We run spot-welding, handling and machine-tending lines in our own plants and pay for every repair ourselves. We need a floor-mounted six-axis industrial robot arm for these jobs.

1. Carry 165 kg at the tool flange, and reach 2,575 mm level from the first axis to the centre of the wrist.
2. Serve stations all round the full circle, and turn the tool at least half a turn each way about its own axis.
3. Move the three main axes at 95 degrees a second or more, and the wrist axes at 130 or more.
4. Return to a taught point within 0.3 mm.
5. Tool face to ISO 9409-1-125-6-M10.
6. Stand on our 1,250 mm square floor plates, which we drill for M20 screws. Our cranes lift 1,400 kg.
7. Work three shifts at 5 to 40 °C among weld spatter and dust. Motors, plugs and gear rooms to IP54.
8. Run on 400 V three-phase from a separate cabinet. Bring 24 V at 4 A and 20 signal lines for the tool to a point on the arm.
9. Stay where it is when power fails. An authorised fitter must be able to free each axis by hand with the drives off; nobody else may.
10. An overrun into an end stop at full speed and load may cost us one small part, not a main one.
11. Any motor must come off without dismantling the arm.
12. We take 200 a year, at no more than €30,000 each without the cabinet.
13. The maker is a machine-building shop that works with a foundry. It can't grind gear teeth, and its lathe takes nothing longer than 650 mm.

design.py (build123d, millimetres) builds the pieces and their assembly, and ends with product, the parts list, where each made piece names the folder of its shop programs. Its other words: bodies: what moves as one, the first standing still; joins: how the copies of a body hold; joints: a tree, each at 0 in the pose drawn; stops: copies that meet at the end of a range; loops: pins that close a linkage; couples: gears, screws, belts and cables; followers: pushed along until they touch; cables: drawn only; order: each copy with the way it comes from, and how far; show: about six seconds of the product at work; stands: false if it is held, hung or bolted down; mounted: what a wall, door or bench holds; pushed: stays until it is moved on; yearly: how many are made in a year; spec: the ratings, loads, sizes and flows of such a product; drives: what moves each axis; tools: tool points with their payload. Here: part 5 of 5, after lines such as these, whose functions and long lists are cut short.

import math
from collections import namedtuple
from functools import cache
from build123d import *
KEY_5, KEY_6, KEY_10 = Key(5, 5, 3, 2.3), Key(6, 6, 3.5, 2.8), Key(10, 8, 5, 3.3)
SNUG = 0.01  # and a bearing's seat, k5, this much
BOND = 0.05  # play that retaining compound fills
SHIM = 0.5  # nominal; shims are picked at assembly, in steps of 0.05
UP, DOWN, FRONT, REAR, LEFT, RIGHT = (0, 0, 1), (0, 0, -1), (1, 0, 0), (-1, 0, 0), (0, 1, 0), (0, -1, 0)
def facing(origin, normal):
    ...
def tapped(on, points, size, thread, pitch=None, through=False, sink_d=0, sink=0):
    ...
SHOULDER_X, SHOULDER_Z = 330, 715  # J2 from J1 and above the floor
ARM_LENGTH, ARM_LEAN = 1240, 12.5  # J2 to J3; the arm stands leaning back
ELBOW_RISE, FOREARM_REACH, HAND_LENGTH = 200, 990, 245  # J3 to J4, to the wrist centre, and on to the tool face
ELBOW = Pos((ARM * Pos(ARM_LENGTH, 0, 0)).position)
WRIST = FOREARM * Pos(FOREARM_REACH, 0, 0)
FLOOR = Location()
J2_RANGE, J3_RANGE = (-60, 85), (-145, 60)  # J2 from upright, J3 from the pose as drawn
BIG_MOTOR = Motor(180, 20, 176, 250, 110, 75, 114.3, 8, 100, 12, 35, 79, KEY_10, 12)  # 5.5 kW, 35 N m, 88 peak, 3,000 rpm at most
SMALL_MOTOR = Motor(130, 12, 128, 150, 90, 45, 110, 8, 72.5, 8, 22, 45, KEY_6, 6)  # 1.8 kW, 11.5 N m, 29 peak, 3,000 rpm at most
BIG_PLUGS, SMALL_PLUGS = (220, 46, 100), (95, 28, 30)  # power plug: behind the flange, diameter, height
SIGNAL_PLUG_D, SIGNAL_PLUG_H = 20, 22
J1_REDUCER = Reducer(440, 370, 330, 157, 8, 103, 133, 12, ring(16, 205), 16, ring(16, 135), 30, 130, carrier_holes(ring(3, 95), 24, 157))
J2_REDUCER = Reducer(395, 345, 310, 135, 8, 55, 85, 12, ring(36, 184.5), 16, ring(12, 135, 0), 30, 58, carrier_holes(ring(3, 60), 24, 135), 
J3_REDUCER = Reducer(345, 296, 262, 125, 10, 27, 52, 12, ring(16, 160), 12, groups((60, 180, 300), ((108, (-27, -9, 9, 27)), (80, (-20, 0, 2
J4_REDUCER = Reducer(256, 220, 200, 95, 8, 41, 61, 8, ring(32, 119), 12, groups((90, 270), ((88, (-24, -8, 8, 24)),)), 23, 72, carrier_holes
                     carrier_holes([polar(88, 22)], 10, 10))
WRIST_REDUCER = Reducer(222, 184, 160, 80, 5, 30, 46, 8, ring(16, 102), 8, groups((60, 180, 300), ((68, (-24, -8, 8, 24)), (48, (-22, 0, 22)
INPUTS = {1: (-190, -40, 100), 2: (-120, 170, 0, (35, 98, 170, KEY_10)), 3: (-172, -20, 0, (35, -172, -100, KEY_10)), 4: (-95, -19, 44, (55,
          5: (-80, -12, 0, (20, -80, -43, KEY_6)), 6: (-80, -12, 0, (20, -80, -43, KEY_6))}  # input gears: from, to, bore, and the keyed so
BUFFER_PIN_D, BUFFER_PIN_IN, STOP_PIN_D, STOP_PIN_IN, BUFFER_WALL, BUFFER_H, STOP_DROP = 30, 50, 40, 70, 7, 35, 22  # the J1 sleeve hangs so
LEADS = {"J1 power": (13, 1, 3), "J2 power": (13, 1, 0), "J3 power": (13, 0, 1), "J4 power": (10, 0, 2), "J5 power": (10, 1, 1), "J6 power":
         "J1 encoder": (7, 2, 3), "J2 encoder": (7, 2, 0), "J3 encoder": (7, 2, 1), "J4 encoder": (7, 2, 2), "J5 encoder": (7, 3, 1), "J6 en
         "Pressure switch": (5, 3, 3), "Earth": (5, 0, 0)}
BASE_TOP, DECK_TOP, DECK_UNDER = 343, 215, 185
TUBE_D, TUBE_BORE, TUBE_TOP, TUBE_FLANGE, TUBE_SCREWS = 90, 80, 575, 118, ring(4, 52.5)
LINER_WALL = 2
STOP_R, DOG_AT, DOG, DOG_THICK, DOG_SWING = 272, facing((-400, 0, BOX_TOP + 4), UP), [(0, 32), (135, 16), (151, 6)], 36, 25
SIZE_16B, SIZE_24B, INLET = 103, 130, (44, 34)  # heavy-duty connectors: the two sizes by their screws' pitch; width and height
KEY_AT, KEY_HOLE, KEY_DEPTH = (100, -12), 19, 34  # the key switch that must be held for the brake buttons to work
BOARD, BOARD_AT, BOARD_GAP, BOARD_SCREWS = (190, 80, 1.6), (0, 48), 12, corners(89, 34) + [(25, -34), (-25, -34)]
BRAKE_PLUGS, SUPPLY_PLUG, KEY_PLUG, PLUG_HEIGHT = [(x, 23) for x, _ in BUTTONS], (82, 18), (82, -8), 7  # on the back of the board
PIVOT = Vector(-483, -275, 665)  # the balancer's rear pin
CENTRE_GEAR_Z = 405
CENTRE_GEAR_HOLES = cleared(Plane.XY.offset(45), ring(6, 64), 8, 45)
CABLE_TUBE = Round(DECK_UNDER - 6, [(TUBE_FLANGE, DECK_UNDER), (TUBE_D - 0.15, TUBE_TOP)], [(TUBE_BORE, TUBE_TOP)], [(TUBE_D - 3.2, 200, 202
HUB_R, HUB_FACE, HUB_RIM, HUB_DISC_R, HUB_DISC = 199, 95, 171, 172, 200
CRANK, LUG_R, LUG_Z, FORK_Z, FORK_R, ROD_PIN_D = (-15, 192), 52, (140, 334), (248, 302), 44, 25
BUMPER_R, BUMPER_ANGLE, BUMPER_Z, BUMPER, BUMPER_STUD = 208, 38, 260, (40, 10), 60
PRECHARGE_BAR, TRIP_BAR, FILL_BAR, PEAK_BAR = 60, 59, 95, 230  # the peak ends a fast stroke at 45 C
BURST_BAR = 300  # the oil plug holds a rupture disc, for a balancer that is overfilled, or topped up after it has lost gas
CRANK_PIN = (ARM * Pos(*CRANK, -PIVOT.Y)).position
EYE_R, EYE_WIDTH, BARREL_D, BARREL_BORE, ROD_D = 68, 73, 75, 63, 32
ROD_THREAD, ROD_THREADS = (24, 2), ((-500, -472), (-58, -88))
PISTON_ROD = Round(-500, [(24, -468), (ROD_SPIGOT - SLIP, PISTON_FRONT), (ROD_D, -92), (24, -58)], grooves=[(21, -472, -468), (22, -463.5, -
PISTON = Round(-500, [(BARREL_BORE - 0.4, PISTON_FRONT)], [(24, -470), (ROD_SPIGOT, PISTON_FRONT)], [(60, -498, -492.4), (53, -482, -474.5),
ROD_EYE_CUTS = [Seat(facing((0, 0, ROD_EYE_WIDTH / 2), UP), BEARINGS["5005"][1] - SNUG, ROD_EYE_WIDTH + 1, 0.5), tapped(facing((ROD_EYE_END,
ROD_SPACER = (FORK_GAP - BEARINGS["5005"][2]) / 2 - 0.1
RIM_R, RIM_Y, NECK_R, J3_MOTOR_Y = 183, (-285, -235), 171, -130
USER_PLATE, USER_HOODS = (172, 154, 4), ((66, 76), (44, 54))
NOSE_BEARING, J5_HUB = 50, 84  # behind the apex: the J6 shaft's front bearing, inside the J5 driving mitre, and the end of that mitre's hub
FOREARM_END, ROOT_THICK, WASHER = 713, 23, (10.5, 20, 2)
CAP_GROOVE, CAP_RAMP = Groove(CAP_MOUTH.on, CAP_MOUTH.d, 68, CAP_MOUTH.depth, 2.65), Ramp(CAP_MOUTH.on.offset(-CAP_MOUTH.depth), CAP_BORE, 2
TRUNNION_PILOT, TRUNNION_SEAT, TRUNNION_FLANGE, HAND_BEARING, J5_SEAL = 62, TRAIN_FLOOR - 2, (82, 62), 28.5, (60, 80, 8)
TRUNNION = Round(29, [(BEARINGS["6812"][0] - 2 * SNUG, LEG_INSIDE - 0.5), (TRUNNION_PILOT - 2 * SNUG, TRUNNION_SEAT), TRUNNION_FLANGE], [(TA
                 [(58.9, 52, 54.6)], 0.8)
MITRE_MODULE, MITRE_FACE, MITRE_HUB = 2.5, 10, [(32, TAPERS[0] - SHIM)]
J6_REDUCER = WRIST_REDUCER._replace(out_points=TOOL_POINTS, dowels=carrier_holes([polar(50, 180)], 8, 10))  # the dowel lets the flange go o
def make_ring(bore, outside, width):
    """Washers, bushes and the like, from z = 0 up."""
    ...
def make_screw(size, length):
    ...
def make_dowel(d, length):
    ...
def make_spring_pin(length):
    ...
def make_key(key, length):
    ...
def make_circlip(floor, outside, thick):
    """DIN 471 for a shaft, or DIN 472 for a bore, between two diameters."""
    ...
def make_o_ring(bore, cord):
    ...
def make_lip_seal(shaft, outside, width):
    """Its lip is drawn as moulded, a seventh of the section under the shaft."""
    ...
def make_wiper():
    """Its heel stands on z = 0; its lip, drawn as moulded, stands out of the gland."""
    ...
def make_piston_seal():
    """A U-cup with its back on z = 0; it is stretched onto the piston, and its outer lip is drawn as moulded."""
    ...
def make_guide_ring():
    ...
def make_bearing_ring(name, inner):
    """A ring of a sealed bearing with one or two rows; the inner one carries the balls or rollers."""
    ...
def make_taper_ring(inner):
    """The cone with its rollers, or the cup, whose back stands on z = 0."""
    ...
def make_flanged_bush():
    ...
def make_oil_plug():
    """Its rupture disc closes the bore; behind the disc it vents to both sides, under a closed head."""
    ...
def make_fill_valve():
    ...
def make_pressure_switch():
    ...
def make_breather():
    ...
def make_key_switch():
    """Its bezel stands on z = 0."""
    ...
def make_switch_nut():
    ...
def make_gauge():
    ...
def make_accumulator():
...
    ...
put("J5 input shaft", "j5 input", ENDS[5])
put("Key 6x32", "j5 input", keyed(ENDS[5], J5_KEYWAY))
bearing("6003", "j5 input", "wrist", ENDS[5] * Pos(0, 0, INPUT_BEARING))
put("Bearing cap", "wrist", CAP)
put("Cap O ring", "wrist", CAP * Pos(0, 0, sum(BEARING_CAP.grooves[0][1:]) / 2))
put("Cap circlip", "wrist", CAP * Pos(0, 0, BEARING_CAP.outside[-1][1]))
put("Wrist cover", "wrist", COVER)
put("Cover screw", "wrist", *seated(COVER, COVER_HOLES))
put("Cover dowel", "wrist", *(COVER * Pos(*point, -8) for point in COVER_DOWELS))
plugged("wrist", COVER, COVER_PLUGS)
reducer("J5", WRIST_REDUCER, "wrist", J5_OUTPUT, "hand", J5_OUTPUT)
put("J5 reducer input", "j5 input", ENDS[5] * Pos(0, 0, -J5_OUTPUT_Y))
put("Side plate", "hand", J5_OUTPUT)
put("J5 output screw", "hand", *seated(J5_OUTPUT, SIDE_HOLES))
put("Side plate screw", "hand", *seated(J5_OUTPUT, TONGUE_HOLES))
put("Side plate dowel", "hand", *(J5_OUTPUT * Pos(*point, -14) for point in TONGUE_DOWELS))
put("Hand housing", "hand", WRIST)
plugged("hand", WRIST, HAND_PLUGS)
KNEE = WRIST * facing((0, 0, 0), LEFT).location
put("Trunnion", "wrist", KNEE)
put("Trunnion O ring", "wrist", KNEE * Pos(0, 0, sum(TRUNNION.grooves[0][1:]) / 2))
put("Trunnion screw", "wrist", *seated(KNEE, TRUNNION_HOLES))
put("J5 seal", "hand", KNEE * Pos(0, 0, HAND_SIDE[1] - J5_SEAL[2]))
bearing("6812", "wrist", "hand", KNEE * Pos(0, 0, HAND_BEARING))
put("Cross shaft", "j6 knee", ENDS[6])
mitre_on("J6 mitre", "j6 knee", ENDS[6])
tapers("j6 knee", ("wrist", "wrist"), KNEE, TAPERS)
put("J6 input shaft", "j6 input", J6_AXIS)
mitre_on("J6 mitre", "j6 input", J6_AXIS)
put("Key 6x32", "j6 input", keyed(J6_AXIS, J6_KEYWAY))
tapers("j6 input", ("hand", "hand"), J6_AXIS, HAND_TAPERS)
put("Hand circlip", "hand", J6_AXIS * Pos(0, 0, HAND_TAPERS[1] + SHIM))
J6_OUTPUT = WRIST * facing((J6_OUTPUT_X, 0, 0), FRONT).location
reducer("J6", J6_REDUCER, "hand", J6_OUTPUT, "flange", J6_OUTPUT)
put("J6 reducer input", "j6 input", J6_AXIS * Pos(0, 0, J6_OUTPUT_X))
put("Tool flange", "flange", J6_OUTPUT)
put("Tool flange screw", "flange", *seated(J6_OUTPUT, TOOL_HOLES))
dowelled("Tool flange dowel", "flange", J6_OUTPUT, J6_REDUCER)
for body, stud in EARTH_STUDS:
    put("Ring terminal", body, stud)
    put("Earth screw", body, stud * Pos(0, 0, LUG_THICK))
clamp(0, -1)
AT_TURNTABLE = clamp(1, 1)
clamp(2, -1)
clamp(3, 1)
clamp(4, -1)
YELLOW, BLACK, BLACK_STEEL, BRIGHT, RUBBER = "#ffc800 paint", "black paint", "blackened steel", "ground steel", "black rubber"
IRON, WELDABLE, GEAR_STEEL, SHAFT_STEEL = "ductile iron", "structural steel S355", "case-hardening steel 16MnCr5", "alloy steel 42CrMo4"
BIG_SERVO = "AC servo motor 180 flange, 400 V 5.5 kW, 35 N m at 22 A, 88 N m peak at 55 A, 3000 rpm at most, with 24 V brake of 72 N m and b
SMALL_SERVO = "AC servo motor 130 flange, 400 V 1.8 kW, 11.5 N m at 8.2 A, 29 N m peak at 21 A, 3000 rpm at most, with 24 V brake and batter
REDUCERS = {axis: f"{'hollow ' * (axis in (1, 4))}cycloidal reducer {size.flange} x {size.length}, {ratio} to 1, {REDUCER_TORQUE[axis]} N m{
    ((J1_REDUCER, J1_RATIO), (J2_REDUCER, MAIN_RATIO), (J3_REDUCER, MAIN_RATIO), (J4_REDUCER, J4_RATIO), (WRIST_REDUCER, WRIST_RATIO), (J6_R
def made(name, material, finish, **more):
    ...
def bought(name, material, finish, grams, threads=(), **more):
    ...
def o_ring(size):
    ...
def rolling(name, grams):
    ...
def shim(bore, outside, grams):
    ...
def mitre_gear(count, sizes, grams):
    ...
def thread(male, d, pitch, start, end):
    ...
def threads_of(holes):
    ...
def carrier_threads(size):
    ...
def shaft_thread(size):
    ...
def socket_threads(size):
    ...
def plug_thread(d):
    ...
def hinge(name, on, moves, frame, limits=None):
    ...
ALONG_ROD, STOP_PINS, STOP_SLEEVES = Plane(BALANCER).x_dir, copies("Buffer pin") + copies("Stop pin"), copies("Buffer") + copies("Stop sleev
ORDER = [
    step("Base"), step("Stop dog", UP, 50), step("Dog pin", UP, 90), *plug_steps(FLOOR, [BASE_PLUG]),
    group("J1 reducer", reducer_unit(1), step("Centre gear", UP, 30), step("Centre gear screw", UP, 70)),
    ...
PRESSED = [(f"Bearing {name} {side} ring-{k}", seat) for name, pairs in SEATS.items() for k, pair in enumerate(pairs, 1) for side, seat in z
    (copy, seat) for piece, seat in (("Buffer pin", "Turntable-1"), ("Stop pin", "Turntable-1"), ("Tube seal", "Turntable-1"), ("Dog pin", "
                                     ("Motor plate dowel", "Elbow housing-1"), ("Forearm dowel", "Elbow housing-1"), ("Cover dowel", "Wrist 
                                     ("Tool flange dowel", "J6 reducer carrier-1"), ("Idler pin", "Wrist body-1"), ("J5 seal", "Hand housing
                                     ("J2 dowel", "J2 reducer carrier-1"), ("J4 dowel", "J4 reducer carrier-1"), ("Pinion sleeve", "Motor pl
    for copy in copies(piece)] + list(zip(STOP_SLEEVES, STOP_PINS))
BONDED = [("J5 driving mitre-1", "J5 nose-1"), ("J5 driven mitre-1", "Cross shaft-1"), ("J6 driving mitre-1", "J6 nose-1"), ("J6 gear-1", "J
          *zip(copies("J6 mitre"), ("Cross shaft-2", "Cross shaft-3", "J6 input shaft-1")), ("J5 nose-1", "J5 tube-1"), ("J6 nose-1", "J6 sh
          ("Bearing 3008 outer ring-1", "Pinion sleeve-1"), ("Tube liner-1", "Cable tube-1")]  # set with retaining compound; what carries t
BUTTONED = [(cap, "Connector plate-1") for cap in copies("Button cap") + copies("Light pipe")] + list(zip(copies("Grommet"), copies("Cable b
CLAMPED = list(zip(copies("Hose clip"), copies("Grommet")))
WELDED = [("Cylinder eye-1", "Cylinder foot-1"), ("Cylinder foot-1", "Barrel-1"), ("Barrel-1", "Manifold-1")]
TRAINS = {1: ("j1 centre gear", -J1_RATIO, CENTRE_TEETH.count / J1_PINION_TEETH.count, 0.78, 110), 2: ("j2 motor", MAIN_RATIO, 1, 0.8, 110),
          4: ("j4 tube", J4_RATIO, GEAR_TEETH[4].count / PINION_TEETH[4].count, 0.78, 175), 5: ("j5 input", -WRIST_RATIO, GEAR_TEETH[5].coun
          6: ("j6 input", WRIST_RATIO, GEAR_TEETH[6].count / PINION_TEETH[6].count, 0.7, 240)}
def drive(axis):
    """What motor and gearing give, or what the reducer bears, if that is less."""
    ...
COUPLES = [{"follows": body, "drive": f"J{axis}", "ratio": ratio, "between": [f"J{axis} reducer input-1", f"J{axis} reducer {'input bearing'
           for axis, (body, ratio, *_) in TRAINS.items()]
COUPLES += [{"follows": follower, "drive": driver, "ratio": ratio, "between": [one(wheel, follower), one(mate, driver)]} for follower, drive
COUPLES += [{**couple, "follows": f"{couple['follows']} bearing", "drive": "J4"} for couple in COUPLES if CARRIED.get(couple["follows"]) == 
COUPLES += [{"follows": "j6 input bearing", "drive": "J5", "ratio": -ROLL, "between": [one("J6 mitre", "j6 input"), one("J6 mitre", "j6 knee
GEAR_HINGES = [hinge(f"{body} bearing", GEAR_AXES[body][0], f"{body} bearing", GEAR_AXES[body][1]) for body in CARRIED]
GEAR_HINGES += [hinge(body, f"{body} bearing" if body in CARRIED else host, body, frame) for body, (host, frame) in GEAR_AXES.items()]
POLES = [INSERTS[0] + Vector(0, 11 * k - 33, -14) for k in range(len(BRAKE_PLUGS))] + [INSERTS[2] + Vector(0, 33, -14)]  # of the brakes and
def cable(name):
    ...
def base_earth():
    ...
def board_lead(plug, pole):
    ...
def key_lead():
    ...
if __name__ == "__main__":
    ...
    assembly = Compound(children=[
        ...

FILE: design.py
        *placed("J3 reducer input bearing", make_input_bearing(J3_REDUCER)),  # J3 reducer input bearing
        *placed("J3 case screw", make_screw(12, 55)),  # J3 case screw
        *placed("J4 reducer case", make_reducer_case(J4_REDUCER)),  # J4 reducer case
        *placed("J4 reducer bearing", make_main_bearing(J4_REDUCER)),  # J4 reducer bearing
        *placed("J4 reducer seal", make_output_seal(J4_REDUCER)),  # J4 reducer seal
        *placed("J4 reducer carrier", make_reducer_carrier(J4_REDUCER)),  # J4 reducer carrier
        *placed("J4 reducer input", make_reducer_input(J4_REDUCER, *INPUTS[4])),  # J4 reducer input
        *placed("J4 reducer input bearing", make_input_bearing(J4_REDUCER)),  # J4 reducer input bearing
        *placed("J4 case screw", make_screw(8, 40)),  # J4 case screw
        *placed("J5 reducer case", make_reducer_case(WRIST_REDUCER)),  # J5 reducer case
        *placed("J5 reducer bearing", make_main_bearing(WRIST_REDUCER)),  # J5 reducer bearing
        *placed("J5 reducer seal", make_output_seal(WRIST_REDUCER)),  # J5 reducer seal
        *placed("J5 reducer carrier", make_reducer_carrier(WRIST_REDUCER)),  # J5 reducer carrier
        *placed("J5 reducer input", make_reducer_input(WRIST_REDUCER, *INPUTS[5])),  # J5 reducer input
        *placed("J5 reducer input bearing", make_input_bearing(WRIST_REDUCER)),  # J5 reducer input bearing
        *placed("J5 case screw", make_screw(8, 30)),  # J5 case screw
        *placed("J6 reducer case", make_reducer_case(J6_REDUCER)),  # J6 reducer case
        *placed("J6 reducer bearing", make_main_bearing(J6_REDUCER)),  # J6 reducer bearing
        *placed("J6 reducer seal", make_output_seal(J6_REDUCER)),  # J6 reducer seal
        *placed("J6 reducer carrier", make_reducer_carrier(J6_REDUCER)),  # J6 reducer carrier
        *placed("J6 reducer input", make_reducer_input(J6_REDUCER, *INPUTS[6])),  # J6 reducer input
        *placed("J6 reducer input bearing", make_input_bearing(J6_REDUCER)),  # J6 reducer input bearing
        *placed("J6 case screw", make_screw(8, 30)),  # J6 case screw
        *placed("J1 output screw", make_screw(16, 55)),  # J1 output screw
        *placed("J2 output screw", make_screw(16, 60)),  # J2 output screw
        *placed("J3 output screw", make_screw(12, 130)),  # J3 output screw
        *placed("J4 output screw", make_screw(12, 35)),  # J4 output screw
        *placed("J5 output screw", make_screw(8, 25)),  # J5 output screw
        *placed("Tool flange screw", make_screw(8, 25)),  # Tool flange screw
        *placed("Side plate screw", make_screw(10, 25)),  # Side plate screw
        *placed("Forearm screw", make_screw(10, 45)),  # Forearm screw
        *placed("Motor plate screw", make_screw(8, 30)),  # Motor plate screw
        *placed("Cover screw", make_screw(6, 30)),  # Cover screw
        *placed("Gland screw", make_screw(8, 30)),  # Gland screw
        *placed("Centre gear screw", make_screw(8, 60)),  # Centre gear screw
        *placed("Plate screw", make_screw(6, 12)),  # Plate screw
        *placed("User plate screw", make_screw(6, 16)),  # User plate screw
        *placed("Connector screw", make_screw(4, 8)),  # Connector screw
        *placed("User connector screw", make_screw(4, 8)),  # User connector screw
        *placed("Board screw", make_screw(3, 8)),  # Board screw
        *placed("Earth screw", make_screw(8, 16)),  # Earth screw
        *placed("J1 pinion screw", make_screw(12, 30)),  # J1 pinion screw
        *placed("Pinion screw", make_screw(6, 16)),  # Pinion screw
        *placed("Pivot screw", make_screw(16, 150)),  # Pivot screw
        *placed("Bracket screw", make_screw(8, 16)),  # Bracket screw
        *placed("Tube screw", make_screw(5, 16)),  # Tube screw
        *placed("Crush tube screw", make_screw(6, 80)),  # Crush tube screw
        *placed("Trunnion screw", make_screw(5, 12)),  # Trunnion screw
        *placed("J1 pinion washer", make_ring(13, 42, 8)),  # J1 pinion washer
        *placed("J5 spacer", make_ring(35.1, 39, 1)),  # J5 spacer
        *placed("J6 circlip", make_circlip(16.2, 20.8, 1)),  # J6 circlip
        *placed("Light pipe", make_light_pipe()),  # Light pipe
        *placed("Pinion washer", make_ring(6.6, 28, 3)),  # Pinion washer
        *placed("Forearm washer", make_ring(*WASHER)),  # Forearm washer
        *placed("Bearing 6003 inner ring", make_bearing_ring("6003", True)),  # Bearing 6003 inner ring
        *placed("Bearing 6003 outer ring", make_bearing_ring("6003", False)),  # Bearing 6003 outer ring
        *placed("Bearing 6011 inner ring", make_bearing_ring("6011", True)),  # Bearing 6011 inner ring
        *placed("Bearing 6011 outer ring", make_bearing_ring("6011", False)),  # Bearing 6011 outer ring
        *placed("Bearing 6210 inner ring", make_bearing_ring("6210", True)),  # Bearing 6210 inner ring
        *placed("Bearing 6210 outer ring", make_bearing_ring("6210", False)),  # Bearing 6210 outer ring
        *placed("Bearing 6807 inner ring", make_bearing_ring("6807", True)),  # Bearing 6807 inner ring
        *placed("Bearing 6807 outer ring", make_bearing_ring("6807", False)),  # Bearing 6807 outer ring
        *placed("Bearing 6812 inner ring", make_bearing_ring("6812", True)),  # Bearing 6812 inner ring
        *placed("Bearing 6812 outer ring", make_bearing_ring("6812", False)),  # Bearing 6812 outer ring
        *placed("Bearing 6902 inner ring", make_bearing_ring("6902", True)),  # Bearing 6902 inner ring
        *placed("Bearing 6902 outer ring", make_bearing_ring("6902", False)),  # Bearing 6902 outer ring
        *placed("Bearing 6911 inner ring", make_bearing_ring("6911", True)),  # Bearing 6911 inner ring
        *placed("Bearing 6911 outer ring", make_bearing_ring("6911", False)),  # Bearing 6911 outer ring
        *placed("Bearing 3004 inner ring", make_bearing_ring("3004", True)),  # Bearing 3004 inner ring
        *placed("Bearing 3004 outer ring", make_bearing_ring("3004", False)),  # Bearing 3004 outer ring
        *placed("Bearing 3008 inner ring", make_bearing_ring("3008", True)),  # Bearing 3008 inner ring
        *placed("Bearing 3008 outer ring", make_bearing_ring("3008", False)),  # Bearing 3008 outer ring
        *placed("Bearing 32004 inner ring", make_taper_ring(True)),  # Bearing 32004 inner ring
        *placed("Bearing 32004 outer ring", make_taper_ring(False)),  # Bearing 32004 outer ring
        *placed("Bearing 5005 inner ring", make_bearing_ring("5005", True)),  # Bearing 5005 inner ring
        *placed("Bearing 5005 outer ring", make_bearing_ring("5005", False)),  # Bearing 5005 outer ring
        *placed("J5 driving mitre", make_mitre_gear(30, 35, KEY_6, NOSE_BEARING + 11, [(60, 48 - SHIM), (50 + SNUG, J5_HUB)], lip=(32, NOSE_BEARING))),  # J5 driving mitre
        *placed("J5 driven mitre", make_mitre_gear(30, 20, KEY_6, 15, MITRE_HUB, boss=(32, 21))),  # J5 driven mitre
        *placed("J6 driving mitre", make_mitre_gear(20, 17, KEY_5, 15, [(30, NOSE_BEARING - SHIM)])),  # J6 driving mitre
        *placed("J6 mitre", make_mitre_gear(20, 20, KEY_6, 15, MITRE_HUB)),  # J6 mitre
        *placed("Mitre shim", make_ring(20.1, 27.9, SHIM)),  # Mitre shim
        *placed("J5 mitre shim", make_ring(50.1, 61.9, SHIM)),  # J5 mitre shim
        *placed("J6 mitre shim", make_ring(17.1, 22.9, SHIM)),  # J6 mitre shim
        *placed("Cup shim", make_ring(30.1, 41.9, SHIM)),  # Cup shim
        *placed("Key 5x16", make_key(KEY_5, 16)),  # Key 5x16
        *placed("Key 5x25", make_key(KEY_5, 25)),  # Key 5x25
        *placed("Key 6x20", make_key(KEY_6, 20)),  # Key 6x20
        *placed("Key 6x22", make_key(KEY_6, 22)),  # Key 6x22
        *placed("Key 6x25", make_key(KEY_6, 25)),  # Key 6x25
        *placed("Key 6x32", make_key(KEY_6, 32)),  # Key 6x32
        *placed("J4 circlip", make_circlip(52, 62, 2)),  # J4 circlip
        *placed("J5 circlip", make_circlip(33, 40.8, 1.5)),  # J5 circlip
        *placed("Cap circlip", make_circlip(56.4, CAP_GROOVE.d, 2.5)),  # Cap circlip
        *placed("Hand circlip", make_circlip(36, 44.5, 1.75)),  # Hand circlip
        *placed("Motor plate dowel", make_dowel(8, 22)),  # Motor plate dowel
        *placed("Cover dowel", make_dowel(5, 16)),  # Cover dowel
        *placed("Side plate dowel", make_dowel(10, 22)),  # Side plate dowel
        *placed("Forearm dowel", make_dowel(8, 22)),  # Forearm dowel
        *placed("Tool flange dowel", make_dowel(8, 20)),  # Tool flange dowel
        *placed("J2 dowel", make_dowel(16, 32)),  # J2 dowel
        *placed("J4 dowel", make_dowel(10, 20)),  # J4 dowel
        *placed("J5 splice pin", make_spring_pin(8)),  # J5 splice pin
        *placed("J6 splice pin", make_spring_pin(20)),  # J6 splice pin
        *placed("Gland O ring", make_o_ring(59.2, 3)),  # Gland O ring
        *placed("Cap O ring", make_o_ring(58.9, 2)),  # Cap O ring
        *placed("Trunnion O ring", make_o_ring(TRUNNION.grooves[0][0], 2)),  # Trunnion O ring
        *placed("Piston O ring", make_o_ring(PISTON_ROD.grooves[1][0], 2)),  # Piston O ring
        *placed("Tube O ring", make_o_ring(86.8, 2)),  # Tube O ring
        *placed("Tube seal", make_lip_seal(TUBE_D, 110, 12)),  # Tube seal
        *placed("Tube liner", make_ring(TUBE_BORE - 2 * LINER_WALL, TUBE_BORE - BOND, TUBE_TOP - CABLE_TUBE.start)),  # Tube liner
        *placed("J4 seal", make_lip_seal(55, 72, 8)),  # J4 seal
        *placed("J5 seal", make_lip_seal(*J5_SEAL)),  # J5 seal
        *placed("Rod seal", make_lip_seal(ROD_D, 42, 7)),  # Rod seal
        *placed("Rod wiper", make_wiper()),  # Rod wiper
        *placed("Piston seal", make_piston_seal()),  # Piston seal
        *placed("Guide ring", make_guide_ring()),  # Guide ring
        *placed("Pivot bush", make_flanged_bush()),  # Pivot bush
        *placed("Rod spacer", make_ring(ROD_PIN_D + 0.1, 33, ROD_SPACER)),  # Rod spacer
        *placed("Accumulator", make_accumulator()),  # Accumulator
        *placed("Gauge", make_gauge()),  # Gauge
        *placed("Pressure switch", make_pressure_switch()),  # Pressure switch
        *placed("Breather", make_breather()),  # Breather
        *placed("Fill valve", make_fill_valve()),  # Fill valve
        *placed("Oil plug", make_oil_plug()),  # Oil plug
        *placed("Grease plug", make_grease_plug()),  # Grease plug
        *placed("Ring terminal", make_ring_terminal()),  # Ring terminal
        *placed("Buffer", make_buffer(BUFFER_PIN_D)),  # Buffer
        *placed("Stop sleeve", make_buffer(STOP_PIN_D)),  # Stop sleeve
        *placed("Bumper", make_bumper()),  # Bumper
        *placed("Power connector", make_inlet(SIZE_24B, *INLET)),  # Power connector
        *placed("Signal connector", make_inlet(SIZE_16B, *INLET)),  # Signal connector
        *placed("Wrist power connector", make_inlet(SIZE_16B, *INLET)),  # Wrist power connector
        *placed("User power connector", make_inlet(SIZE_16B, *USER_HOODS[0])),  # User power connector
        *placed("User signal connector", make_inlet(SIZE_16B, *USER_HOODS[1])),  # User signal connector
        *placed("Standoff", make_standoff()),  # Standoff
        *placed("Button cap", make_button_cap()),  # Button cap
        *placed("Key switch", make_key_switch()),  # Key switch
        *placed("Switch nut", make_switch_nut()),  # Switch nut
        *placed("Grommet", make_grommet()),  # Grommet
        *placed("Hose clip", make_hose_clip()),  # Hose clip
    ])

product = {
    "name": "Six-axis industrial robot, 165 kg",
    "yearly": 200,
    "pieces": {
        "Base": made("Base", IRON, BLACK),
        "Turntable": made("Turntable", IRON, YELLOW),
        "Lower arm": made("Lower arm", IRON, YELLOW),
        "Wrist body": made("Wrist body", IRON, YELLOW),
        "Hand housing": made("Hand housing", IRON, YELLOW),
        "Side plate": made("Side plate", IRON, YELLOW),
        "Elbow housing": made("Elbow housing", "aluminium A356", YELLOW),
        "Forearm": made("Forearm", "aluminium A356", YELLOW),
        "Motor plate": made("Motor plate", "aluminium 6061-T6", YELLOW),
        "Wrist cover": made("Wrist cover", "aluminium 6061-T6", YELLOW),
        "Connector plate": made("Connector plate", "mild steel S235", BLACK),
        "User plate": made("User plate", "mild steel S235", YELLOW),
        "Cable bracket": made("Cable bracket", WELDABLE, BLACK),
        "Brake board": made("Brake board", "FR4", "green plastic"),
        "Cable tube": made("Cable tube", WELDABLE, BLACK_STEEL),
        "Centre gear": made("Centre gear", GEAR_STEEL, BRIGHT),
        "J1 pinion": made("J1 pinion", GEAR_STEEL, BRIGHT),
        "Cross shaft": made("Cross shaft", GEAR_STEEL, BRIGHT),
        "J5 input shaft": made("J5 input shaft", GEAR_STEEL, BRIGHT),
        "Idler": made("Idler", GEAR_STEEL, BRIGHT),
        "Rod pin": made("Rod pin", GEAR_STEEL, BLACK_STEEL),
        "Pivot pin": made("Pivot pin", GEAR_STEEL, BLACK_STEEL),
        "J4 pinion": made("J4 pinion", GEAR_STEEL, BRIGHT),
        "J4 gear": made("J4 gear", GEAR_STEEL, BRIGHT),
        "J5 pinion": made("J5 pinion", GEAR_STEEL, BRIGHT),
        "J5 gear": made("J5 gear", GEAR_STEEL, BRIGHT),
        "J6 pinion": made("J6 pinion", GEAR_STEEL, BRIGHT),
        "J6 gear": made("J6 gear", GEAR_STEEL, BRIGHT),
        "J4 tube": made("J4 tube", SHAFT_STEEL, BRIGHT),
        "J5 tube": made("J5 tube", SHAFT_STEEL, BRIGHT),
        "J5 nose": made("J5 nose", SHAFT_STEEL, BRIGHT),
        "J6 shaft": made("J6 shaft", SHAFT_STEEL, BRIGHT),
        "J6 nose": made("J6 nose", SHAFT_STEEL, BRIGHT),
        "J6 input shaft": made("J6 input shaft", SHAFT_STEEL, BRIGHT),
        "Idler pin": made("Idler pin", SHAFT_STEEL, BRIGHT),
        "Trunnion": made("Trunnion", SHAFT_STEEL, BRIGHT),
        "Bearing cap": made("Bearing cap", "steel C45", YELLOW),
        "Tool flange": made("Tool flange", SHAFT_STEEL, BLACK_STEEL),
        "Cylinder eye": made("Cylinder eye", WELDABLE, BLACK),
        "Cylinder foot": made("Cylinder foot", WELDABLE, BLACK),
        "Barrel": made("Barrel", WELDABLE, BLACK),
        "Manifold": made("Manifold", WELDABLE, BLACK),
        "Gland": made("Gland", IRON, BLACK),
        "Piston": made("Piston", IRON, BRIGHT, threads=[thread(False, *ROD_THREAD, (0, 0, PISTON.start), (0, 0, PISTON.inside[0][1]))]),
        "Piston rod": made("Piston rod", SHAFT_STEEL, "chrome", threads=[thread(True, *ROD_THREAD, (0, 0, low), (0, 0, high)) for low, high in ROD_THREADS]),
        "Rod eye": made("Rod eye", "steel C45", BLACK, threads=threads_of(ROD_EYE_CUTS[1])),
        "Stop dog": made("Stop dog", "steel C45", BLACK),
        "Dog pin": made("Dog pin", SHAFT_STEEL, BLACK_STEEL),
        "Stop pin": made("Stop pin", SHAFT_STEEL, BLACK_STEEL),
        "Buffer pin": made("Buffer pin", SHAFT_STEEL, BLACK_STEEL),
        "Crush tube": made("Crush tube", "mild steel S235", YELLOW),
        "Bumper tube": made("Bumper tube", "mild steel S235", YELLOW),
        "Pinion sleeve": made("Pinion sleeve", "aluminium 6061-T6", "aluminium"),
        "Large motor housing": bought(BIG_SERVO, "aluminium", BLACK, 9000, socket_threads(BIG_MOTOR)),
        "Large motor winding": bought(BIG_SERVO, "copper", "copper", 11000),
        "Large motor rotor": bought(BIG_SERVO, "steel", BRIGHT, 8000, shaft_thread(BIG_MOTOR)),
        "Large motor brake": bought(BIG_SERVO, "steel", "zinc steel", 3500),
        "Large motor encoder": bought(BIG_SERVO, "plastic", "grey plastic", 500),
        "Large motor bearing": bought(BIG_SERVO, "bearing steel", BRIGHT, 200),
        "Large motor O ring": o_ring("111x2"),
        "Large motor plug": bought("M40 servo power plug, 6 poles, keyed, 630 V 75 A", "zinc", BLACK, 300, plug_thread(BIG_PLUGS[1])),
        "Small motor housing": bought(SMALL_SERVO, "aluminium", BLACK, 2600, socket_threads(SMALL_MOTOR)),
        "Small motor winding": bought(SMALL_SERVO, "copper", "copper", 3600),
        "Small motor rotor": bought(SMALL_SERVO, "steel", BRIGHT, 2400, shaft_thread(SMALL_MOTOR)),
        "Small motor brake": bought(SMALL_SERVO, "steel", "zinc steel", 1400),
        "Small motor encoder": bought(SMALL_SERVO, "plastic", "grey plastic", 300),
        "Small motor bearing": bought(SMALL_SERVO, "bearing steel", BRIGHT, 130),
        "Small motor O ring": o_ring("107x2"),
        "Small motor plug": bought("M23 servo power plug, 6 poles, keyed, 630 V 30 A", "zinc", BLACK, 90, plug_thread(SMALL_PLUGS[1])),
        "Encoder plug": bought("M17 encoder plug, 12 poles, keyed", "zinc", BLACK, 35, plug_thread(SIGNAL_PLUG_D)),
        "Large motor screw": {"bought": "ISO4762 M12x40", "finish": BLACK_STEEL},
        "Small motor screw": {"bought": "ISO4762 M8x25", "finish": BLACK_STEEL},
        "J1 reducer case": bought(REDUCERS[1], "steel", BLACK_STEEL, 27000),
        "J1 reducer bearing": bought(REDUCERS[1], "bearing steel", BRIGHT, 2200),
        "J1 reducer seal": bought(REDUCERS[1], "rubber FKM", RUBBER, 40),
        "J1 reducer carrier": bought(REDUCERS[1], "steel", BRIGHT, 44000, carrier_threads(J1_REDUCER)),
        "J1 reducer input": bought(REDUCERS[1], "steel", BRIGHT, 6000, threads_of(tapped(facing((0, 0, DECK_TOP - CENTRE_GEAR_Z), DOWN), CENTRE_GEAR_HOLES.points, 8, 20))),
        "J1 reducer input bearing": bought(REDUCERS[1], "bearing steel", BRIGHT, 120),
        "J1 case screw": {"bought": "ISO4762 M12x50", "finish": BLACK_STEEL},
        "J2 reducer case": bought(REDUCERS[2], "steel", YELLOW, 24000),
        "J2 reducer bearing": bought(REDUCERS[2], "bearing steel", BRIGHT, 2000),
        "J2 reducer seal": bought(REDUCERS[2], "rubber FKM", RUBBER, 40),
        "J2 reducer carrier": bought(REDUCERS[2], "steel", BRIGHT, 52000, carrier_threads(J2_REDUCER)),
        "J2 reducer input": bought(REDUCERS[2], "steel", BRIGHT, 4500),
        "J2 reducer input bearing": bought(REDUCERS[2], "bearing steel", BRIGHT, 70),
        "J2 case screw": {"bought": "ISO4762 M12x50", "finish": YELLOW},
        "J3 reducer case": bought(REDUCERS[3], "steel", YELLOW, 17000),
        "J3 reducer bearing": bought(REDUCERS[3], "bearing steel", BRIGHT, 1500),
        "J3 reducer seal": bought(REDUCERS[3], "rubber FKM", RUBBER, 40),
        "J3 reducer carrier": bought(REDUCERS[3], "steel", BRIGHT, 33000, carrier_threads(J3_REDUCER)),
        "J3 reducer input": bought(REDUCERS[3], "steel", BRIGHT, 2400),
        "J3 reducer input bearing": bought(REDUCERS[3], "bearing steel", BRIGHT, 70),
        "J3 case screw": {"bought": "ISO4762 M12x55", "finish": YELLOW},
        "J4 reducer case": bought(REDUCERS[4], "steel", YELLOW, 5500),
        "J4 reducer bearing": bought(REDUCERS[4], "bearing steel", BRIGHT, 500),
        "J4 reducer seal": bought(REDUCERS[4], "rubber FKM", RUBBER, 40),
        "J4 reducer carrier": bought(REDUCERS[4], "steel", YELLOW, 12500, carrier_threads(J4_REDUCER)),
        "J4 reducer input": bought(REDUCERS[4], "steel", BRIGHT, 1200),
        "J4 reducer input bearing": bought(REDUCERS[4], "bearing steel", BRIGHT, 70),
        "J4 case screw": {"bought": "ISO4762 M8x40", "finish": YELLOW},
        "J5 reducer case": bought(REDUCERS[5], "steel", YELLOW, 4000),
        "J5 reducer bearing": bought(REDUCERS[5], "bearing steel", BRIGHT, 250),
        "J5 reducer seal": bought(REDUCERS[5], "rubber FKM", RUBBER, 40),
        "J5 reducer carrier": bought(REDUCERS[5], "steel", YELLOW, 7800, carrier_threads(WRIST_REDUCER)),
        "J5 reducer input": bought(REDUCERS[5], "steel", BRIGHT, 450),
        "J5 reducer input bearing": bought(REDUCERS[5], "bearing steel", BRIGHT, 20),
        "J5 case screw": {"bought": "ISO4762 M8x30", "finish": YELLOW},
        "J6 reducer case": bought(REDUCERS[6], "steel", YELLOW, 4000),
        "J6 reducer bearing": bought(REDUCERS[6], "bearing steel", BRIGHT, 250),
        "J6 reducer seal": bought(REDUCERS[6], "rubber FKM", RUBBER, 40),
        "J6 reducer carrier": bought(REDUCERS[6], "steel", BLACK_STEEL, 7800, carrier_threads(J6_REDUCER)),
        "J6 reducer input": bought(REDUCERS[6], "steel", BRIGHT, 450),
        "J6 reducer input bearing": bought(REDUCERS[6], "bearing steel", BRIGHT, 20),
        "J6 case screw": {"bought": "ISO4762 M8x30", "finish": BLACK_STEEL},
        "J1 output screw": {"bought": "ISO4762 M16x55", "finish": BLACK_STEEL},
        "J2 output screw": {"bought": "ISO4762 M16x60", "finish": BLACK_STEEL},
        "J3 output screw": {"bought": "ISO4762 M12x130", "finish": YELLOW},
        "J4 output screw": {"bought": "ISO4762 M12x35", "finish": YELLOW},
        "J5 output screw": {"bought": "ISO4762 M8x25", "finish": YELLOW},
        "Tool flange screw": {"bought": "ISO4762 M8x25", "finish": BLACK_STEEL},
        "Side plate screw": {"bought": "ISO4762 M10x25", "finish": YELLOW},
        "Forearm screw": {"bought": "ISO4762 M10x45", "finish": YELLOW},
        "Motor plate screw": {"bought": "ISO4762 M8x30", "finish": BLACK_STEEL},
        "Cover screw": {"bought": "ISO4762 M6x30", "finish": YELLOW},
        "Gland screw": {"bought": "ISO4762 M8x30", "finish": BLACK_STEEL},
        "Centre gear screw": {"bought": "ISO4762 M8x60", "finish": BLACK_STEEL},
        "Plate screw": {"bought": "ISO4762 M6x12", "finish": BLACK_STEEL},
        "User plate screw": {"bought": "ISO4762 M6x16", "finish": YELLOW},
        "Connector screw": {"bought": "ISO4762 M4x8", "finish": BLACK_STEEL},
        "User connector screw": {"bought": "ISO4762 M4x8", "finish": YELLOW},
        "Board screw": {"bought": "ISO4762 M3x8", "finish": BLACK_STEEL},
        "Earth screw": {"bought": "ISO4762 M8x16", "finish": "zinc steel"},
        "J1 pinion screw": {"bought": "ISO4762 M12x30", "finish": BLACK_STEEL},
        "Pinion screw": {"bought": "ISO4762 M6x16", "finish": BLACK_STEEL},
        "Pivot screw": {"bought": "ISO4762 M16x150", "finish": BLACK_STEEL},
        "Bracket screw": {"bought": "ISO4762 M8x16", "finish": BLACK_STEEL},
        "Tube screw": {"bought": "ISO4762 M5x16", "finish": BLACK_STEEL},
        "Crush tube screw": {"bought": "ISO4762 M6x80", "finish": BLACK_STEEL},
        "Trunnion screw": {"bought": "ISO4762 M5x12", "finish": BLACK_STEEL},
        "J1 pinion washer": bought("shaft end washer 13 x 42 x 8, hardened", "steel", BRIGHT, 78),
        "J5 spacer": bought("spacer ring 35 x 39 x 1", "steel", BRIGHT, 2),

        "J6 circlip": bought("shaft circlip DIN 471 17 x 1, groove 16.2 x 1.1", "spring steel", BLACK_STEEL, 1, flexible=True),
        "Light pipe": bought("snap-in light pipe for a 5 mm hole in 4 mm sheet, 15 long", "silicone", "clear", 0.3),
        "Pinion washer": bought("shaft end washer 6.6 x 28 x 3", "steel", BRIGHT, 14),
        "Forearm washer": bought("hardened washer ISO 7089 10.5 x 20 x 2, 300 HV", "steel", YELLOW, 4),
        "Bearing 6003 inner ring": rolling("6003", 20),
        "Bearing 6003 outer ring": rolling("6003", 20),
        "Bearing 6011 inner ring": rolling("6011", 190),
        "Bearing 6011 outer ring": rolling("6011", 190),
        "Bearing 6210 inner ring": rolling("6210", 230),
        "Bearing 6210 outer ring": rolling("6210", 230),
        "Bearing 6807 inner ring": rolling("6807", 14),
        "Bearing 6807 outer ring": rolling("6807", 14),
        "Bearing 6812 inner ring": rolling("6812", 52),
        "Bearing 6812 outer ring": rolling("6812", 52),
        "Bearing 6902 inner ring": rolling("6902", 8),
        "Bearing 6902 outer ring": rolling("6902", 8),
        "Bearing 6911 inner ring": rolling("6911", 92),
        "Bearing 6911 outer ring": rolling("6911", 92),
        "Bearing 3004 inner ring": rolling("3004", 48),
        "Bearing 3004 outer ring": rolling("3004", 48),
        "Bearing 3008 inner ring": rolling("3008", 140),
        "Bearing 3008 outer ring": rolling("3008", 140),
        "Bearing 32004 inner ring": rolling("32004", 50),
        "Bearing 32004 outer ring": rolling("32004", 50),
        "Bearing 5005 inner ring": rolling("5005", 110),
        "Bearing 5005 outer ring": rolling("5005", 110),
        "J5 driving mitre": mitre_gear(30, "bore 35 H6 x 34 behind a 32 lip, blind keyway 6 x 23, journal 50 k5 x 36.5, shoulder 60 at 47.5 from the apex", 560),
        "J5 driven mitre": mitre_gear(30, "bore 20 H7, keyway 6, hub 32 from 21 to 46.5 behind the apex", 300),
        "J6 driving mitre": mitre_gear(20, "bore 17 H7, keyway 5, hub 30 to 49.5 behind the apex", 150),
        "J6 mitre": mitre_gear(20, "bore 20 H7, keyway 6, hub 32 to 46.5 behind the apex", 150),
        "Mitre shim": shim(20, 28, 1),
        "J5 mitre shim": shim(50, 62, 4),
        "J6 mitre shim": shim(17, 23, 1),
        "Cup shim": shim(30, 42, 3),
        "Key 5x16": bought("parallel key DIN6885 A 5 x 5 x 16, steel C45", "steel C45", BRIGHT, 3),
        "Key 5x25": bought("parallel key DIN6885 A 5 x 5 x 25, steel C45", "steel C45", BRIGHT, 5),
        "Key 6x20": bought("parallel key DIN6885 A 6 x 6 x 20, steel C45", "steel C45", BRIGHT, 5),
        "Key 6x22": bought("parallel key DIN6885 A 6 x 6 x 22, steel C45", "steel C45", BRIGHT, 6),
        "Key 6x25": bought("parallel key DIN6885 A 6 x 6 x 25, steel C45", "steel C45", BRIGHT, 7),
        "Key 6x32": bought("parallel key DIN6885 A 6 x 6 x 32, steel C45", "steel C45", BRIGHT, 9),
        "J4 circlip": bought("shaft circlip DIN 471 55 x 2", "spring steel", BLACK_STEEL, 11, flexible=True),
        "J5 circlip": bought("shaft circlip DIN 471 35 x 1.5, groove 33 x 1.6", "spring steel", BLACK_STEEL, 4, flexible=True),
        "Cap circlip": bought("bore circlip DIN 472 65 x 2.5, groove 68 x 2.65", "spring steel", BLACK_STEEL, 15, flexible=True),
        "Hand circlip": bought("bore circlip DIN 472 42 x 1.75, groove 44.5 x 1.85", "spring steel", BLACK_STEEL, 5, flexible=True),
        "Motor plate dowel": {"bought": "ISO2338 8x22"},
        "Cover dowel": {"bought": "ISO2338 5x16"},
        "Side plate dowel": {"bought": "ISO2338 10x22"},
        "Forearm dowel": {"bought": "ISO2338 8x22"},
        "Tool flange dowel": {"bought": "ISO2338 8x20"},
        "J2 dowel": {"bought": "ISO2338 16x32"},
        "J4 dowel": {"bought": "ISO2338 10x20"},
        "J5 splice pin": bought("slotted spring pin ISO 8752 5 x 8", "spring steel", BLACK_STEEL, 1),
        "J6 splice pin": bought("slotted spring pin ISO 8752 5 x 20", "spring steel", BLACK_STEEL, 2),
        "Gland O ring": o_ring("59x3"),
        "Cap O ring": o_ring("58x2"),
        "Trunnion O ring": o_ring("58x2"),
        "Piston O ring": o_ring("22x2"),
        "Tube O ring": o_ring("86x2"),
        "Tube seal": bought("rotary shaft seal 90 x 110 x 12, type A, nbr", "rubber NBR", RUBBER, 60),
        "Tube liner": bought("polyamide tube 80 x 2, cut to 396", "PA6", "black plastic", 220),
        "J4 seal": bought("rotary shaft seal 55 x 72 x 8, type A, fkm", "rubber FKM", RUBBER, 25),
        "J5 seal": bought("rotary shaft seal 60 x 80 x 8, type AS, fkm", "rubber FKM", RUBBER, 30),
        "Rod seal": bought("hydraulic rod seal 32 x 42 x 7, polyurethane u-cup, 400 bar", "TPU", "blue plastic", 4),
        "Rod wiper": bought("hydraulic rod wiper ISO 6195 A 32 x 40 x 5/8, polyurethane", "TPU", RUBBER, 3),
        "Piston seal": bought("hydraulic piston seal 63 x 53 x 7, polyurethane u-cup, 400 bar", "TPU", "blue plastic", 6),
        "Guide ring": bought("split piston guide ring 63 x 60 x 5.5, bronze-filled PTFE", "PTFE", "bronze", 5, flexible=True),
        "Pivot bush": bought("flanged composite bush 50 x 55 x 32.5", "steel and PTFE", "bronze", 110),
        "Rod spacer": bought("spacer ring 25 x 33 x 8.9", "steel", BLACK_STEEL, 25),
        "Accumulator": bought(f"hydraulic diaphragm accumulator 0.96 l, 330 bar, nitrogen at {PRECHARGE_BAR} bar for oil at {FILL_BAR}, M22x1.5 stud with captive NBR seal", "steel", BLACK, 5200, [thread(True, 22, 1.5, (0, 0, 0), (0, 0, -14))]),
        "Gauge": bought("pressure gauge 50, 0 to 400 bar, M10x1 at the back with captive NBR seal", "steel", BLACK, 110, [thread(True, 10, 1, (0, 0, 0), (0, 0, -8))]),
        "Pressure switch": bought(f"pressure switch 24 V, opens under {TRIP_BAR} bar, 400 bar, M10x1 with captive NBR seal, M12 plug", "steel", BLACK, 90, [thread(True, 10, 1, (0, 0, 0), (0, 0, -8))]),
        "Breather": bought("sintered bronze breather filter M5, 8 across flats", "brass", "bronze", 3, [thread(True, 5, 0.8, (0, 0, 0), (0, 0, -5))]),
        "Fill valve": bought("hydraulic fill valve with cap, M10x1 with captive NBR seal, 400 bar", "steel", BLACK_STEEL, 45, [thread(True, 10, 1, (0, 0, 0), (0, 0, -8))]),
        "Oil plug": bought(f"rupture-disc plug M10x1 with captive NBR seal, bursts at {BURST_BAR} bar, 14 across flats", "steel", BLACK_STEEL, 11, [thread(True, 10, 1, (0, 0, 0), (0, 0, -8))]),
        "Grease plug": bought("taper plug DIN 906 M10x1, hexagon socket 5, with thread sealant", "steel", BLACK_STEEL, 4, [thread(True, 10, 1, (0, 0, 0), (0, 0, -8))]),
        "Ring terminal": bought("crimp ring terminal DIN 46234 for M8, bare, 4-6 mm2", "copper, tinned", "tin", 2),
        "Buffer": bought("polyurethane buffer sleeve 44 x 35 for a 30 pin, 90 Shore A", "TPU", RUBBER, 35),
        "Stop sleeve": bought("polyurethane buffer sleeve 54 x 35 for a 40 pin, 90 Shore A", "TPU", RUBBER, 45),
        "Bumper": bought(f"polyurethane stop buffer {BUMPER[0]} x {BUMPER[1]}, 90 Shore A, on a steel plate with an M8 x {BUMPER_STUD} stud", "TPU", RUBBER, 60, [thread(True, 8, 1.25, (0, 0, 0), (0, 0, -BUMPER_STUD))]),
        "Power connector": bought("heavy-duty connector 24 B, six modules: 5 x 2 poles 1000 V 70 A, 12 poles 250 V 10 A, and earth", "aluminium", BLACK, 560),
        "Wrist power connector": bought("heavy-duty connector 16 B, four modules: 3 x 3 poles 690 V 40 A, 8 poles 400 V 16 A, and earth", "aluminium", BLACK, 400),
        "Signal connector": bought("heavy-duty connector 16 B, 72 poles, 250 V 10 A", "aluminium", BLACK, 330),
        "User power connector": bought("heavy-duty connector 16 B with hood, 16 poles, 500 V 16 A", "aluminium", YELLOW, 520),
        "User signal connector": bought("heavy-duty connector 16 B with cover, 40 poles, 250 V 10 A", "aluminium", YELLOW, 380),
        "Standoff": bought("hexagon standoff M3 x 12, female-female, 5.5 across flats, brass", "brass", "brass", 2, [thread(False, 3, 0.5, (0, 0, 0), (0, 0, BOARD_GAP))]),
        "Button cap": bought("sealing grommet cap for push buttons, 16 mm hole", "silicone", RUBBER, 1),
        "Key switch": bought("key switch 19 mm, spring return, key free only when off, 1 NO, 24 V DC 6 A, IP65", "zinc", "chrome", 30, [thread(True, KEY_HOLE, 1, (0, 0, 0), (0, 0, -14))]),
        "Switch nut": bought("panel nut M19x1, 22 across flats", "brass", "zinc steel", 3, [thread(False, KEY_HOLE, 1, (0, 0, 0), (0, 0, 3))]),
        "Grommet": bought("slit multi-cable grommet with clamping collar, for a 90 hole in 4 mm sheet", "rubber EPDM", RUBBER, 150),
        "Hose clip": bought("worm-drive hose clip DIN 3017, 70 to 90, band 12", "stainless steel", "zinc steel", 35),
    },
    "bodies": {body: [copy for piece in PLACES for copy in copies(piece, body)] for body in dict.fromkeys(body for places in PLACES.values() for body, _ in places)},
    "joins": [[*pair, "press"] for pair in PRESSED] + [[*pair, "weld"] for pair in WELDED] + [[*pair, "snap"] for pair in BUTTONED] + [[*pair, "glue"] for pair in BONDED]
             + [[*pair, "clamp"] for pair in CLAMPED],
    "joints": [
        hinge("J1", "base", "turntable", FLOOR, (-180, 180)),  # the six ranges are the controller's limits
        hinge("J2", "turntable", "lower arm", facing((SHOULDER_X, -HUB_FACE, SHOULDER_Z), LEFT).location, [ARM_LEAN + limit for limit in J2_RANGE]),
        hinge("J3", "lower arm", "elbow", ELBOW * facing((0, RIM_Y[0], 0), LEFT).location, J3_RANGE),
        hinge("J4", "elbow", "wrist", J4_OUTPUT, (-205, 205)),
        hinge("J5", "wrist", "hand", KNEE, (-120, 120)),
        hinge("J6", "hand", "flange", J6_OUTPUT, (-200, 200)),
        hinge("balancer swing", "turntable", "cylinder", facing(PIVOT, LEFT).location),
        {"name": "balancer stroke", "type": "slide", "on": "cylinder", "moves": "rod", "at": GLAND_FRAME.position, "axis": ALONG_ROD, "range": (-22, 260)},
        hinge("stop dog", "base", "stop dog", DOG_AT.location, (-DOG_SWING, DOG_SWING)),
        *GEAR_HINGES,
    ],
    "stops": [{"joint": "stop dog", "at": side * DOG_SWING, "between": ["Stop dog-1", "Base-1"]} for side in (1, -1)],
    "followers": [{"joint": "stop dog", "between": ["Stop dog-1", "Stop sleeve-1"], "pushed": True}],
    "loops": [{"between": ["rod", "lower arm"], "at": CRANK_PIN, "axis": LEFT}],
    "couples": COUPLES,
    "drives": [drive(axis) for axis in TRAINS],
    "tools": [{"on": "Tool flange-1", "at": (WRIST * Pos(HAND_LENGTH, 0, 0)).position, "payload_kg": 165}],
    # Supplies, all from the controller's cabinet through the base's three connectors:
    #   400 V three-phase from six servo amplifiers, with earth in each cable.
    #     J1 to J3: 1.6 N m/A, so 22 A rated and 55 A peak, and 290 V of back-EMF at 3,000 rpm; amplifiers of 25 A, 60 A peak; 70 A poles of the power connector; 4 x 4 mm2.
    #     J4 to J6: 1.4 N m/A, so 8.2 A rated and 21 A peak, and 254 V; amplifiers of 10 A, 25 A peak; 40 A poles of the wrist power connector; 4 x 1.5 mm2.
    #   24 V for the brakes: J1 to J3 1 A, J4 to J6 0.6 A, on a pair in each motor's power cable. The controller's six brake outputs switch both poles of each coil.
    #     A suppressor on the brake board lets a coil swing to 42 V, so that its current is gone in 0.4 time constants.
    #   24 V, 6 A for release by hand, from a standby battery of 7 Ah when the mains are gone. It reaches the brake board's buttons and transistors only while the key switch is held.
    #   24 V, 10 mA from a safety input through the balancer's pressure switch.
    #   5 V, 0.15 A for each absolute encoder from its amplifier, with its serial data and the thermistor, in that motor's encoder cable.
    #   Earth, 6 mm2 from the power connector to a stud in the base and one on the lower arm; turntable and elbow have theirs through their motors.
    #   24 V, 5 A and 24 signal wires for the tool, in the two user cables to the elbow's connectors.
    # The stop buttons are on the cabinet and the pendant: the amplifiers stop the arm, the brakes fall in, and only then is the torque taken away (stop category 1).
    "cables": [*map(cable, LEADS), base_earth(), key_lead(), *map(board_lead, [*BRAKE_PLUGS, SUPPLY_PLUG], POLES)],
    "order": ORDER,
    "show": [
        {"move": {"J1": -70, "J2": 45, "J3": -20, "J5": 65}, "seconds": 1.3},
        {"move": {"J2": 62, "J3": -22, "J5": 50, "J6": -60}, "seconds": 0.6},
        {"move": {"J2": 10, "J3": -25, "J5": 105}, "seconds": 0.8},
        {"move": {"J1": 115, "J2": 35, "J3": -45, "J4": 90, "J5": -40, "J6": 150}, "seconds": 2},
        {"move": {"J1": 0, "J2": 0, "J3": 0, "J4": 0, "J5": 0, "J6": 0}, "seconds": 1.4},
    ],
    "stands": False,
    "mounted": ["Base-1"],
    "spec": {"grams": 1100000,
             "ip": 54,  # of the motors, plugs and gear rooms; the base stands open 4 above the floor
             "volts": 400, "mates": [["Tool flange-1", "PCD 125"]], "loads": [{"in": "Barrel-1", "bar": PEAK_BAR}]},
}
